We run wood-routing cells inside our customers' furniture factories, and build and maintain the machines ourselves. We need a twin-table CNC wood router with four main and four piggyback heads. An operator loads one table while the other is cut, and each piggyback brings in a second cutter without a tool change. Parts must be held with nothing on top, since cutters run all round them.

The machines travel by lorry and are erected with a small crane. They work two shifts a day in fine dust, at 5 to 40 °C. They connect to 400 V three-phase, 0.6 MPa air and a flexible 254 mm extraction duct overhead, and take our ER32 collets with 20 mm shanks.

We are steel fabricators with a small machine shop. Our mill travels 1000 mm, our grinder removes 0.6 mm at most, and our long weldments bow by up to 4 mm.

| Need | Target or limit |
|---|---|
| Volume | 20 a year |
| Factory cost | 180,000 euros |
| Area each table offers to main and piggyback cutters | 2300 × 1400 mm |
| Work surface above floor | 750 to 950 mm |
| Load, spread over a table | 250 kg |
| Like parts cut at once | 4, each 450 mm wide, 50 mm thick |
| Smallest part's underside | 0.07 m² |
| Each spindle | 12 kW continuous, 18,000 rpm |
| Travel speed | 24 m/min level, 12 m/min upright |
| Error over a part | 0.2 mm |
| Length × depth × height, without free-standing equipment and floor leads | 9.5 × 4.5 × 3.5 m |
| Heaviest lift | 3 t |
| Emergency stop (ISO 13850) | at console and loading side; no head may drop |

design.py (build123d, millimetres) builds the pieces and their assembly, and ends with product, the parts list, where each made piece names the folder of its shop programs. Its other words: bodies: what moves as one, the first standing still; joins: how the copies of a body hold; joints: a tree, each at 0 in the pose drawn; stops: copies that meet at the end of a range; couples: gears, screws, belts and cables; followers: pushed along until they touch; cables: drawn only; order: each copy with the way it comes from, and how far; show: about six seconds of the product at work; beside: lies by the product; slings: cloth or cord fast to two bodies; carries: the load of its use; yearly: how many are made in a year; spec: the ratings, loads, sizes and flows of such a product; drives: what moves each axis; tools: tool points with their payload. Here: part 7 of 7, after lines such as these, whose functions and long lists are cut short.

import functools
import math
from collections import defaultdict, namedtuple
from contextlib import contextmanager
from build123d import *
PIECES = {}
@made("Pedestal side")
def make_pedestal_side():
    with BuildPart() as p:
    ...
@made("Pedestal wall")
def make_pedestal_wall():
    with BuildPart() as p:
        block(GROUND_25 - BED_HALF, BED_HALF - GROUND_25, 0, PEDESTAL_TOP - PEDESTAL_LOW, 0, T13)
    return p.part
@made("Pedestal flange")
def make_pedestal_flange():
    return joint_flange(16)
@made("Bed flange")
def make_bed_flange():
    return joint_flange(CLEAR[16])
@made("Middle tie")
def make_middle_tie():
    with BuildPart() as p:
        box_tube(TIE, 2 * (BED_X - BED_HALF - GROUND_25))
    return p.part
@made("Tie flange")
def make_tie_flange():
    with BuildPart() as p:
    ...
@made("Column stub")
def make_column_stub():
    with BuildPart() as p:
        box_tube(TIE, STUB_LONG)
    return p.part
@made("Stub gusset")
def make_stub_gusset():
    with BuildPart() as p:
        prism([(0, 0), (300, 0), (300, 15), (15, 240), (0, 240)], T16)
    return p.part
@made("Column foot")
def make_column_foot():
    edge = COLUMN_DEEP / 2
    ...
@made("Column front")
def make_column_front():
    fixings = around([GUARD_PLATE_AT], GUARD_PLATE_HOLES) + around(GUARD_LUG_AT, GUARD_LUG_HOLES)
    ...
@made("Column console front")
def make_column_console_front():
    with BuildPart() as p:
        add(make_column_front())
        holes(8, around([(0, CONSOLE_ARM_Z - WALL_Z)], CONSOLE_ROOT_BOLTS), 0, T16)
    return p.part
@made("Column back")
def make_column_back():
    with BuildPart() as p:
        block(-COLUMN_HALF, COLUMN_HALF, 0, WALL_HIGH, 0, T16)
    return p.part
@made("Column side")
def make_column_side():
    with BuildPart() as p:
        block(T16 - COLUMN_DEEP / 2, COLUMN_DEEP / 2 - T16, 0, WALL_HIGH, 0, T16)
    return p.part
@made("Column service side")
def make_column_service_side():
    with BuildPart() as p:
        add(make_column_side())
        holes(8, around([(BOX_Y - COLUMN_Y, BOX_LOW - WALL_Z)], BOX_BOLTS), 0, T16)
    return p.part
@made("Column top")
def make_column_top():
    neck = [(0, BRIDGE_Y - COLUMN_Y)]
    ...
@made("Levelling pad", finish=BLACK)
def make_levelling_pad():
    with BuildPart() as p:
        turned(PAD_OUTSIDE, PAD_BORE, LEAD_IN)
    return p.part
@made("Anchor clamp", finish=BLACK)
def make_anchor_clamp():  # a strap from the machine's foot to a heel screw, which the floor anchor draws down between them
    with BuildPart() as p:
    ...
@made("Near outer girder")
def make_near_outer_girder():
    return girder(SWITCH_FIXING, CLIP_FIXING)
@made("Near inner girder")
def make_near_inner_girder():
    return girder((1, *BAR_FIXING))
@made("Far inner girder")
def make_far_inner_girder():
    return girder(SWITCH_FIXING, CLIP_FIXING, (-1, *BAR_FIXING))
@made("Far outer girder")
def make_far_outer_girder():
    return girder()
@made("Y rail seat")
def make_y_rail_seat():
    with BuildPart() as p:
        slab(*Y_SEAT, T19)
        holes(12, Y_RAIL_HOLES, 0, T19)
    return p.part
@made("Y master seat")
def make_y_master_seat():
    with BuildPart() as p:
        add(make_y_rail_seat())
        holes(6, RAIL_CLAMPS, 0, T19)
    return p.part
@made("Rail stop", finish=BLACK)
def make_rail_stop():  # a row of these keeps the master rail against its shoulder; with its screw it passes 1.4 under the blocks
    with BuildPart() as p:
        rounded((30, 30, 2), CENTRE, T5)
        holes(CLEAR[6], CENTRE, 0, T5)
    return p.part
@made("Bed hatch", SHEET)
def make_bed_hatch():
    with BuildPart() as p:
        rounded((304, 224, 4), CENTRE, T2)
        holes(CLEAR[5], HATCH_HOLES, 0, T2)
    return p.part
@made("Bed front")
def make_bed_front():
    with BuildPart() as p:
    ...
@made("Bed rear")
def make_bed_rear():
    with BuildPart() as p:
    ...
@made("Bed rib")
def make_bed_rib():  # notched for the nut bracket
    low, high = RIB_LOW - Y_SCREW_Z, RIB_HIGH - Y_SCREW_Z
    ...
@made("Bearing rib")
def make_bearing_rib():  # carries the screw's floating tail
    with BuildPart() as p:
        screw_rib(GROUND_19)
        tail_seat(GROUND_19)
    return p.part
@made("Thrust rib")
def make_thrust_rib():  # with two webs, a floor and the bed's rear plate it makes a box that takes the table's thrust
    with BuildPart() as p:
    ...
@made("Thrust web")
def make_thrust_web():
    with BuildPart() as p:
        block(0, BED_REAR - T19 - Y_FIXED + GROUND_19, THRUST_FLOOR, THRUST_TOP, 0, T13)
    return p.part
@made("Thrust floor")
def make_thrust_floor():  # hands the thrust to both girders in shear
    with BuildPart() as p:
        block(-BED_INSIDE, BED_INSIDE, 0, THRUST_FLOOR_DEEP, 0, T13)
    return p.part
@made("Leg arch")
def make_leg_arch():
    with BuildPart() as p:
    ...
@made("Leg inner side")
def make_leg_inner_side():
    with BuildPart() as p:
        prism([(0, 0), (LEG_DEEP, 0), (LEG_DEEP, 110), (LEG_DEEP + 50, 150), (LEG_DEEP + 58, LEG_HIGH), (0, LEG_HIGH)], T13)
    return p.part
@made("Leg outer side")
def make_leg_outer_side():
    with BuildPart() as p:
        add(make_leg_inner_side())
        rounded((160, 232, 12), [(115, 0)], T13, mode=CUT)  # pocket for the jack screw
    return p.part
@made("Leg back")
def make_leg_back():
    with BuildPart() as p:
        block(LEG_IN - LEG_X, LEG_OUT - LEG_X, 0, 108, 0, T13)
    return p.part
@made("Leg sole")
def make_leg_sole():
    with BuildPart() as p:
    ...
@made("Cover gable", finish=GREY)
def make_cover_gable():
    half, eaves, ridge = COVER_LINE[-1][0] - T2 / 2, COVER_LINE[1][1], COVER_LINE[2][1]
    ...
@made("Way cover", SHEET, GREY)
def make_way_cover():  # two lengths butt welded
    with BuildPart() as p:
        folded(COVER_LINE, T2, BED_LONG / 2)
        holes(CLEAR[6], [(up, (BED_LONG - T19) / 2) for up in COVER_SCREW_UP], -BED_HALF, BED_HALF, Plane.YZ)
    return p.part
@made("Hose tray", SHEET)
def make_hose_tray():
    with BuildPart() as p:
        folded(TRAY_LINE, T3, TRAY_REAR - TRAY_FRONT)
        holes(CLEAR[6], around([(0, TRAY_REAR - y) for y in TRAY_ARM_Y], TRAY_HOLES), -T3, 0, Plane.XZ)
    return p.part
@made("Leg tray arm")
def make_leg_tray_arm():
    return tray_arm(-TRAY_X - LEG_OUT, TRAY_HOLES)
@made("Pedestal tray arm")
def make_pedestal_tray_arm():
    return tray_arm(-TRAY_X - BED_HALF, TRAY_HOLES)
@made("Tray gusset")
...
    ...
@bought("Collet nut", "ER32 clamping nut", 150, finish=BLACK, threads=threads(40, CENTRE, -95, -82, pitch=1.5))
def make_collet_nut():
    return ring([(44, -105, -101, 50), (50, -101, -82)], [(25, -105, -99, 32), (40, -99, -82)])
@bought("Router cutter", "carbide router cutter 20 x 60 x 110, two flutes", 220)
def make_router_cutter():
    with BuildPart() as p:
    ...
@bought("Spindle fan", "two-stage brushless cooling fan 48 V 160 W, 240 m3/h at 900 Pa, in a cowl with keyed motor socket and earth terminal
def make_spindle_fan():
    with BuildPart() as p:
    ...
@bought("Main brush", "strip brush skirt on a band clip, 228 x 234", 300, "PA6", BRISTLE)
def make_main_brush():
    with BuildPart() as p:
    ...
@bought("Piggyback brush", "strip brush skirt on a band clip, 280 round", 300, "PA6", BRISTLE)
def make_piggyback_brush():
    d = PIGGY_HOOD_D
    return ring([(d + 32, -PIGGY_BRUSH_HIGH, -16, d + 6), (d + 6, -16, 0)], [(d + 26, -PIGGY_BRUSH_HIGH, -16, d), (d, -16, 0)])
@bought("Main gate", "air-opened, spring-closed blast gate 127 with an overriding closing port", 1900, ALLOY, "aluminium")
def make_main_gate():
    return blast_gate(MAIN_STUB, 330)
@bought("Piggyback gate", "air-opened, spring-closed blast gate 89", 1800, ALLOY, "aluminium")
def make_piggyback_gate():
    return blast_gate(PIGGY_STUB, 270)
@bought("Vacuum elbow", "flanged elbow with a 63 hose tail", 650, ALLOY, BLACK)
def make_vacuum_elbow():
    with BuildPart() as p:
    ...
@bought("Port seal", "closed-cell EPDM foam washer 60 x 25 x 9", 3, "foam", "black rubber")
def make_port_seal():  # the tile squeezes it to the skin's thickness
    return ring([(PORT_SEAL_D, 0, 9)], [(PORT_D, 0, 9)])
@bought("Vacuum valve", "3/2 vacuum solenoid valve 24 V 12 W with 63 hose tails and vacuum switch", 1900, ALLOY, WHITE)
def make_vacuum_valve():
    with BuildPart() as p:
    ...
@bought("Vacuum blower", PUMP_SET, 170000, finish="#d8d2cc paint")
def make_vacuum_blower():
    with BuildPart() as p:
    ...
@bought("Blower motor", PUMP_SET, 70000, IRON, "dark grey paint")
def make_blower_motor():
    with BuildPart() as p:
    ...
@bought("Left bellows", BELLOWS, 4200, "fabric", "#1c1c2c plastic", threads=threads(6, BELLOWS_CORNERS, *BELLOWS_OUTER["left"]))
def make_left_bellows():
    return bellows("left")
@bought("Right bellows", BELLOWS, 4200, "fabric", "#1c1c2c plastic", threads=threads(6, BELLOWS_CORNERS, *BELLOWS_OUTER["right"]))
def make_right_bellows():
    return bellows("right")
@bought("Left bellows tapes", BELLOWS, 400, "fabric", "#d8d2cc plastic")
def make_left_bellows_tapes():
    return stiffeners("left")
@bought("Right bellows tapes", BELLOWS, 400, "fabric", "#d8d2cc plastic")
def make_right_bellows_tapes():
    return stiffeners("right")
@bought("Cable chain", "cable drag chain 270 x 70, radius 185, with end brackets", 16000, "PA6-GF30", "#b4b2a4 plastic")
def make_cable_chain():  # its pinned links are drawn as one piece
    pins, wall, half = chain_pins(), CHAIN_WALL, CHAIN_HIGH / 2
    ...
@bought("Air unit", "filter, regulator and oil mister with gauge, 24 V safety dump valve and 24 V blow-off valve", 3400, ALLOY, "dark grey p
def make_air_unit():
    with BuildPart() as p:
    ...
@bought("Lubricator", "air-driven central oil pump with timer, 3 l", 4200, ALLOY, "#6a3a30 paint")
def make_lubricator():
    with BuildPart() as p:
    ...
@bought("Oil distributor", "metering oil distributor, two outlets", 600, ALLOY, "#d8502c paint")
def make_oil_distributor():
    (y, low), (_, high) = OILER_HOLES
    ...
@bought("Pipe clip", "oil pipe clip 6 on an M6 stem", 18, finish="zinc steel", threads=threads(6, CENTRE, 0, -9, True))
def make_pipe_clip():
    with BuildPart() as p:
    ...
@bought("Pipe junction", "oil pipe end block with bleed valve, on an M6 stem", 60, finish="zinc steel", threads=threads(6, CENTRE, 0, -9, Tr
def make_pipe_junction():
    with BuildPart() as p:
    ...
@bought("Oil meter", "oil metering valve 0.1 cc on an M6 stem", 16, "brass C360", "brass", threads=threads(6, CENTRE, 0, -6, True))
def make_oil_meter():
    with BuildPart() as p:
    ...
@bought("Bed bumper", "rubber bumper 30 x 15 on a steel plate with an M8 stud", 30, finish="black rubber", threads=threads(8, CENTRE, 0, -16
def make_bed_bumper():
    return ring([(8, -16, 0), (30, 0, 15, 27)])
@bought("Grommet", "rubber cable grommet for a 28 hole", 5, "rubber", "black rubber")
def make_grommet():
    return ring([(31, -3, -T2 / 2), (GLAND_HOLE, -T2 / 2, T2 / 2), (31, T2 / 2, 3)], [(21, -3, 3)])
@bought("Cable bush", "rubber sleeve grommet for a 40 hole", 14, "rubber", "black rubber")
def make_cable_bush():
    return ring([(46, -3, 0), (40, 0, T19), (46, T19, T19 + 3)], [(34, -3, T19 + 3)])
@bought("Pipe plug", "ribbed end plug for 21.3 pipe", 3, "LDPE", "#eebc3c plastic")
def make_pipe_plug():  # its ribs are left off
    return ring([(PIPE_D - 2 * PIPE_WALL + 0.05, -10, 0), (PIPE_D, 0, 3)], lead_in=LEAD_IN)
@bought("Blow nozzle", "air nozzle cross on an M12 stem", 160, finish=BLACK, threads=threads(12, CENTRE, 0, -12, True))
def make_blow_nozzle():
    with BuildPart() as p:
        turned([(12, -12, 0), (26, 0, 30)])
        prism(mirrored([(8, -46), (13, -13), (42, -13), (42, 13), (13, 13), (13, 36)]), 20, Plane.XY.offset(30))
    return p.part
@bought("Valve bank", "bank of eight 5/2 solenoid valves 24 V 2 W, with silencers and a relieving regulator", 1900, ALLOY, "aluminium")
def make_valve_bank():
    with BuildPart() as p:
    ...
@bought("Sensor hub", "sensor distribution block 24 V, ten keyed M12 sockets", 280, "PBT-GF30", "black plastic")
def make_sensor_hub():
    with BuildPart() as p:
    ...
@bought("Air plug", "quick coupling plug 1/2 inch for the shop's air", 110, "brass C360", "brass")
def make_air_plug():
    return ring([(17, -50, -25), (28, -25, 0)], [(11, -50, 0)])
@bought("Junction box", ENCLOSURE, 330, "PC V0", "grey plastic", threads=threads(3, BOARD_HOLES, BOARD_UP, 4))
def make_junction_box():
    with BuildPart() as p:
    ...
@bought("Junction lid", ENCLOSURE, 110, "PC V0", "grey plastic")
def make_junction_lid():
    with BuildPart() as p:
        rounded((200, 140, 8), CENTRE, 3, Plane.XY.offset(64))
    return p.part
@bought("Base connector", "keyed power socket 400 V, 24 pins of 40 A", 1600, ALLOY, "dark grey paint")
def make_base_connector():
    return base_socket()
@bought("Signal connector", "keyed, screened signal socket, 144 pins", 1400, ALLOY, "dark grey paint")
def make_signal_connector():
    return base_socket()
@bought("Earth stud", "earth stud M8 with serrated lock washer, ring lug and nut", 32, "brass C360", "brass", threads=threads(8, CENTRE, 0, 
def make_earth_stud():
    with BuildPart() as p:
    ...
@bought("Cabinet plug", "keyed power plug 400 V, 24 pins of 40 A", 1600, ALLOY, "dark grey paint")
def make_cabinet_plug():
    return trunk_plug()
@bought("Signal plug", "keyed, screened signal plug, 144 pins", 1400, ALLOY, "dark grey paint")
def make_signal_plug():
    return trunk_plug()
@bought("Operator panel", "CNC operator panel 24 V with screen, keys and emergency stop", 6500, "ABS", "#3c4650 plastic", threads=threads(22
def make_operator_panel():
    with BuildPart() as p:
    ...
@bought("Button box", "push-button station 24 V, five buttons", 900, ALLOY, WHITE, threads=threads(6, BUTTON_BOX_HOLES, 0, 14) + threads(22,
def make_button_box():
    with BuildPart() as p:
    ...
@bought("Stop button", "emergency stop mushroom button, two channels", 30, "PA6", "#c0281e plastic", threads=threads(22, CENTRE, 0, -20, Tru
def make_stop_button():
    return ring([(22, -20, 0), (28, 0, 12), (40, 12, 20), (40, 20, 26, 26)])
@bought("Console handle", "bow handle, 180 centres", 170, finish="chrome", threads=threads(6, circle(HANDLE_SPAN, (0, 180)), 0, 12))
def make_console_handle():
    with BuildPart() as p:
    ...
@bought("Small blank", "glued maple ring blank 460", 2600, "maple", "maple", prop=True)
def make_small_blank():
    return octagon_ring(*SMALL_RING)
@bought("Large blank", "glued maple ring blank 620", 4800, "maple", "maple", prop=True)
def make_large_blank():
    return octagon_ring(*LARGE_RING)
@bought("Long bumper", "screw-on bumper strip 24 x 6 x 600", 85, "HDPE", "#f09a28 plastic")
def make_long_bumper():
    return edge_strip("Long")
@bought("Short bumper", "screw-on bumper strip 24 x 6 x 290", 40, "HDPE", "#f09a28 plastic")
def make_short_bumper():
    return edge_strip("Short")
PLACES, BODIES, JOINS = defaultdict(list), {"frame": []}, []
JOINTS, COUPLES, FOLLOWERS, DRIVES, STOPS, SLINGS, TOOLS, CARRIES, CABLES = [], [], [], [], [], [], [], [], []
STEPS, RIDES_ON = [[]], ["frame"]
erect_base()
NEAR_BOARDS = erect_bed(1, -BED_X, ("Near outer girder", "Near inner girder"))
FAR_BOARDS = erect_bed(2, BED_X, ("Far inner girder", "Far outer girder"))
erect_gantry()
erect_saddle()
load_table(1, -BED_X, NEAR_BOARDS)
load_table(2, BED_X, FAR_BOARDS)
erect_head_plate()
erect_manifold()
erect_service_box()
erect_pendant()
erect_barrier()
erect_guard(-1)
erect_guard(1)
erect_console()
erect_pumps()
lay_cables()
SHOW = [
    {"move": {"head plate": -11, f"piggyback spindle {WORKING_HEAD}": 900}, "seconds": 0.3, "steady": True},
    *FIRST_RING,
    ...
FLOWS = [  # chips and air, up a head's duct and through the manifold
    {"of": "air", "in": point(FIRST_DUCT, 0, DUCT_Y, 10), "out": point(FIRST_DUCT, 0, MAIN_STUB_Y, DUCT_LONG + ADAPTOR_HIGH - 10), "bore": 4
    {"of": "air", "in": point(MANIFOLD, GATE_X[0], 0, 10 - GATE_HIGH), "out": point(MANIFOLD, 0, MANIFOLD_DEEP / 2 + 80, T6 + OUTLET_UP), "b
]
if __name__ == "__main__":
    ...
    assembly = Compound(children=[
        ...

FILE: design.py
        *[at * make_cap_screw(6, 12) for at in PLACES["Cap screw M6x12"]],  # Cap screw M6x12
        *[at * make_cap_screw(6, 16) for at in PLACES["Cap screw M6x16"]],  # Cap screw M6x16
        *[at * make_cap_screw(6, 20) for at in PLACES["Cap screw M6x20"]],  # Cap screw M6x20
        *[at * make_cap_screw(6, 22) for at in PLACES["Cap screw M6x22"]],  # Cap screw M6x22
        *[at * make_cap_screw(6, 25) for at in PLACES["Cap screw M6x25"]],  # Cap screw M6x25
        *[at * make_cap_screw(6, 35) for at in PLACES["Cap screw M6x35"]],  # Cap screw M6x35
        *[at * make_cap_screw(8, 16) for at in PLACES["Cap screw M8x16"]],  # Cap screw M8x16
        *[at * make_cap_screw(8, 20) for at in PLACES["Cap screw M8x20"]],  # Cap screw M8x20
        *[at * make_cap_screw(8, 25) for at in PLACES["Cap screw M8x25"]],  # Cap screw M8x25
        *[at * make_cap_screw(8, 30) for at in PLACES["Cap screw M8x30"]],  # Cap screw M8x30
        *[at * make_cap_screw(8, 45) for at in PLACES["Cap screw M8x45"]],  # Cap screw M8x45
        *[at * make_cap_screw(8, 55) for at in PLACES["Cap screw M8x55"]],  # Cap screw M8x55
        *[at * make_cap_screw(8, 65) for at in PLACES["Cap screw M8x65"]],  # Cap screw M8x65
        *[at * make_cap_screw(10, 25) for at in PLACES["Cap screw M10x25"]],  # Cap screw M10x25
        *[at * make_cap_screw(10, 30) for at in PLACES["Cap screw M10x30"]],  # Cap screw M10x30
        *[at * make_cap_screw(10, 35) for at in PLACES["Cap screw M10x35"]],  # Cap screw M10x35
        *[at * make_cap_screw(10, 40) for at in PLACES["Cap screw M10x40"]],  # Cap screw M10x40
        *[at * make_cap_screw(12, 35) for at in PLACES["Cap screw M12x35"]],  # Cap screw M12x35
        *[at * make_cap_screw(12, 40) for at in PLACES["Cap screw M12x40"]],  # Cap screw M12x40
        *[at * make_cap_screw(12, 45) for at in PLACES["Cap screw M12x45"]],  # Cap screw M12x45
        *[at * make_cap_screw(12, 75) for at in PLACES["Cap screw M12x75"]],  # Cap screw M12x75
        *[at * make_cap_screw(12, 85) for at in PLACES["Cap screw M12x85"]],  # Cap screw M12x85
        *[at * make_cap_screw(16, 35) for at in PLACES["Cap screw M16x35"]],  # Cap screw M16x35
        *[at * make_cap_screw(16, 45) for at in PLACES["Cap screw M16x45"]],  # Cap screw M16x45
        *[at * make_cap_screw(16, 50) for at in PLACES["Cap screw M16x50"]],  # Cap screw M16x50
        *[at * make_cap_screw(16, 100) for at in PLACES["Cap screw M16x100"]],  # Cap screw M16x100
        *[at * make_cap_screw(20, 40) for at in PLACES["Cap screw M20x40"]],  # Cap screw M20x40
        *[at * make_button_screw(5, 12) for at in PLACES["Button screw M5x12"]],  # Button screw M5x12
        *[at * make_button_screw(6, 12) for at in PLACES["Button screw M6x12"]],  # Button screw M6x12
        *[at * make_button_screw(6, 20) for at in PLACES["Button screw M6x20"]],  # Button screw M6x20
    ])

product = {
    "name": "Twin-table CNC router with four main and four piggyback heads",
    "yearly": 20,

    "pieces": PIECES,
    "bodies": BODIES,
    "joins": JOINS,  # screws on moving bodies are also set in threadlocker
    "joints": sorted(JOINTS, key=lambda j: list(BODIES).index(j["moves"])),
    "couples": COUPLES,
    "followers": FOLLOWERS,
    "stops": STOPS,
    "drives": DRIVES,
    "tools": TOOLS,
    "slings": SLINGS,  # the bellows fold straight along the beam, the chain rolls on its pins, and neither is ever taut
    # Supply, from the control cabinet, which holds the isolator and a breaker for each circuit, through four screened trunks to the base's sockets:
    #   400 V to 300 Hz, 25 A a lead     inverters -> main and piggyback sockets (16 pins each) -> eight spindles, each lead 4 x 4 mm2
    #   48 V, 30 A, 3.3 A a fan          own supply, ahead of the contactors and always on -> a 16 A breaker to each of the same sockets (2 pins each)
    #                                    -> two more cores of 1.5 mm2 in each spindle lead -> eight fans
    #   400 V three-phase, 27 A peak     servo amplifiers -> servo socket (18 pins) -> X, Y1, Y2 and Z servos and the 24 V Z brake, one power cable each
    #   5 V, 0.3 A an axis               servo amplifiers -> signal socket -> four encoders, one feedback cable each
    #   24 V, 6 A                        cabinet supply -> signal socket -> X and Y limit switches, operator panel, pendant, vacuum and blow-off valves,
    #                                    the thermistor pairs in the spindle leads, and the sensor hub (Z limit switches, sixteen reed switches)
    #   24 V, 4 A                        safety relay -> signal socket -> dump valve, and the valve board (fused at 1.6 A) with the eight solenoids
    #   400 V three-phase, 15 A each     contactors -> two vacuum blowers, straight from the cabinet
    #   Air, 0.6 MPa                     air plug -> air unit with dump valve -> oil pump, blow nozzles and valve bank -> head cylinders,
    #                                    piggyback slides, blast gates and balance cylinders
    # Every motor lead carries an earth core, and the frame is bonded at the servo socket.
    # Both channels of both stop buttons go to a safety relay. It opens two contactors in series before the amplifiers and inverters, drops the
    # Z brake and cuts the 4 A rail: the dump valve vents the air, so that no head is driven, and check valves under the pistons keep them from falling.
    # No feed starts until the reed switches show every head and piggyback at an end of its stroke, and the vacuum switch 40 kPa.
    "cables": CABLES,  # without their ties, hose clamps, tees and plug shells
    "order": STEPS[0],
    "carries": CARRIES,
    "beside": ["Vacuum blower-1", "Blower motor-1", "Vacuum blower-2", "Blower motor-2"],  # free-standing sets of 240 kg on their hoses
    "show": SHOW,
    "spec": {"grams": 11000000, "volts": 400, "flows": FLOWS},
}
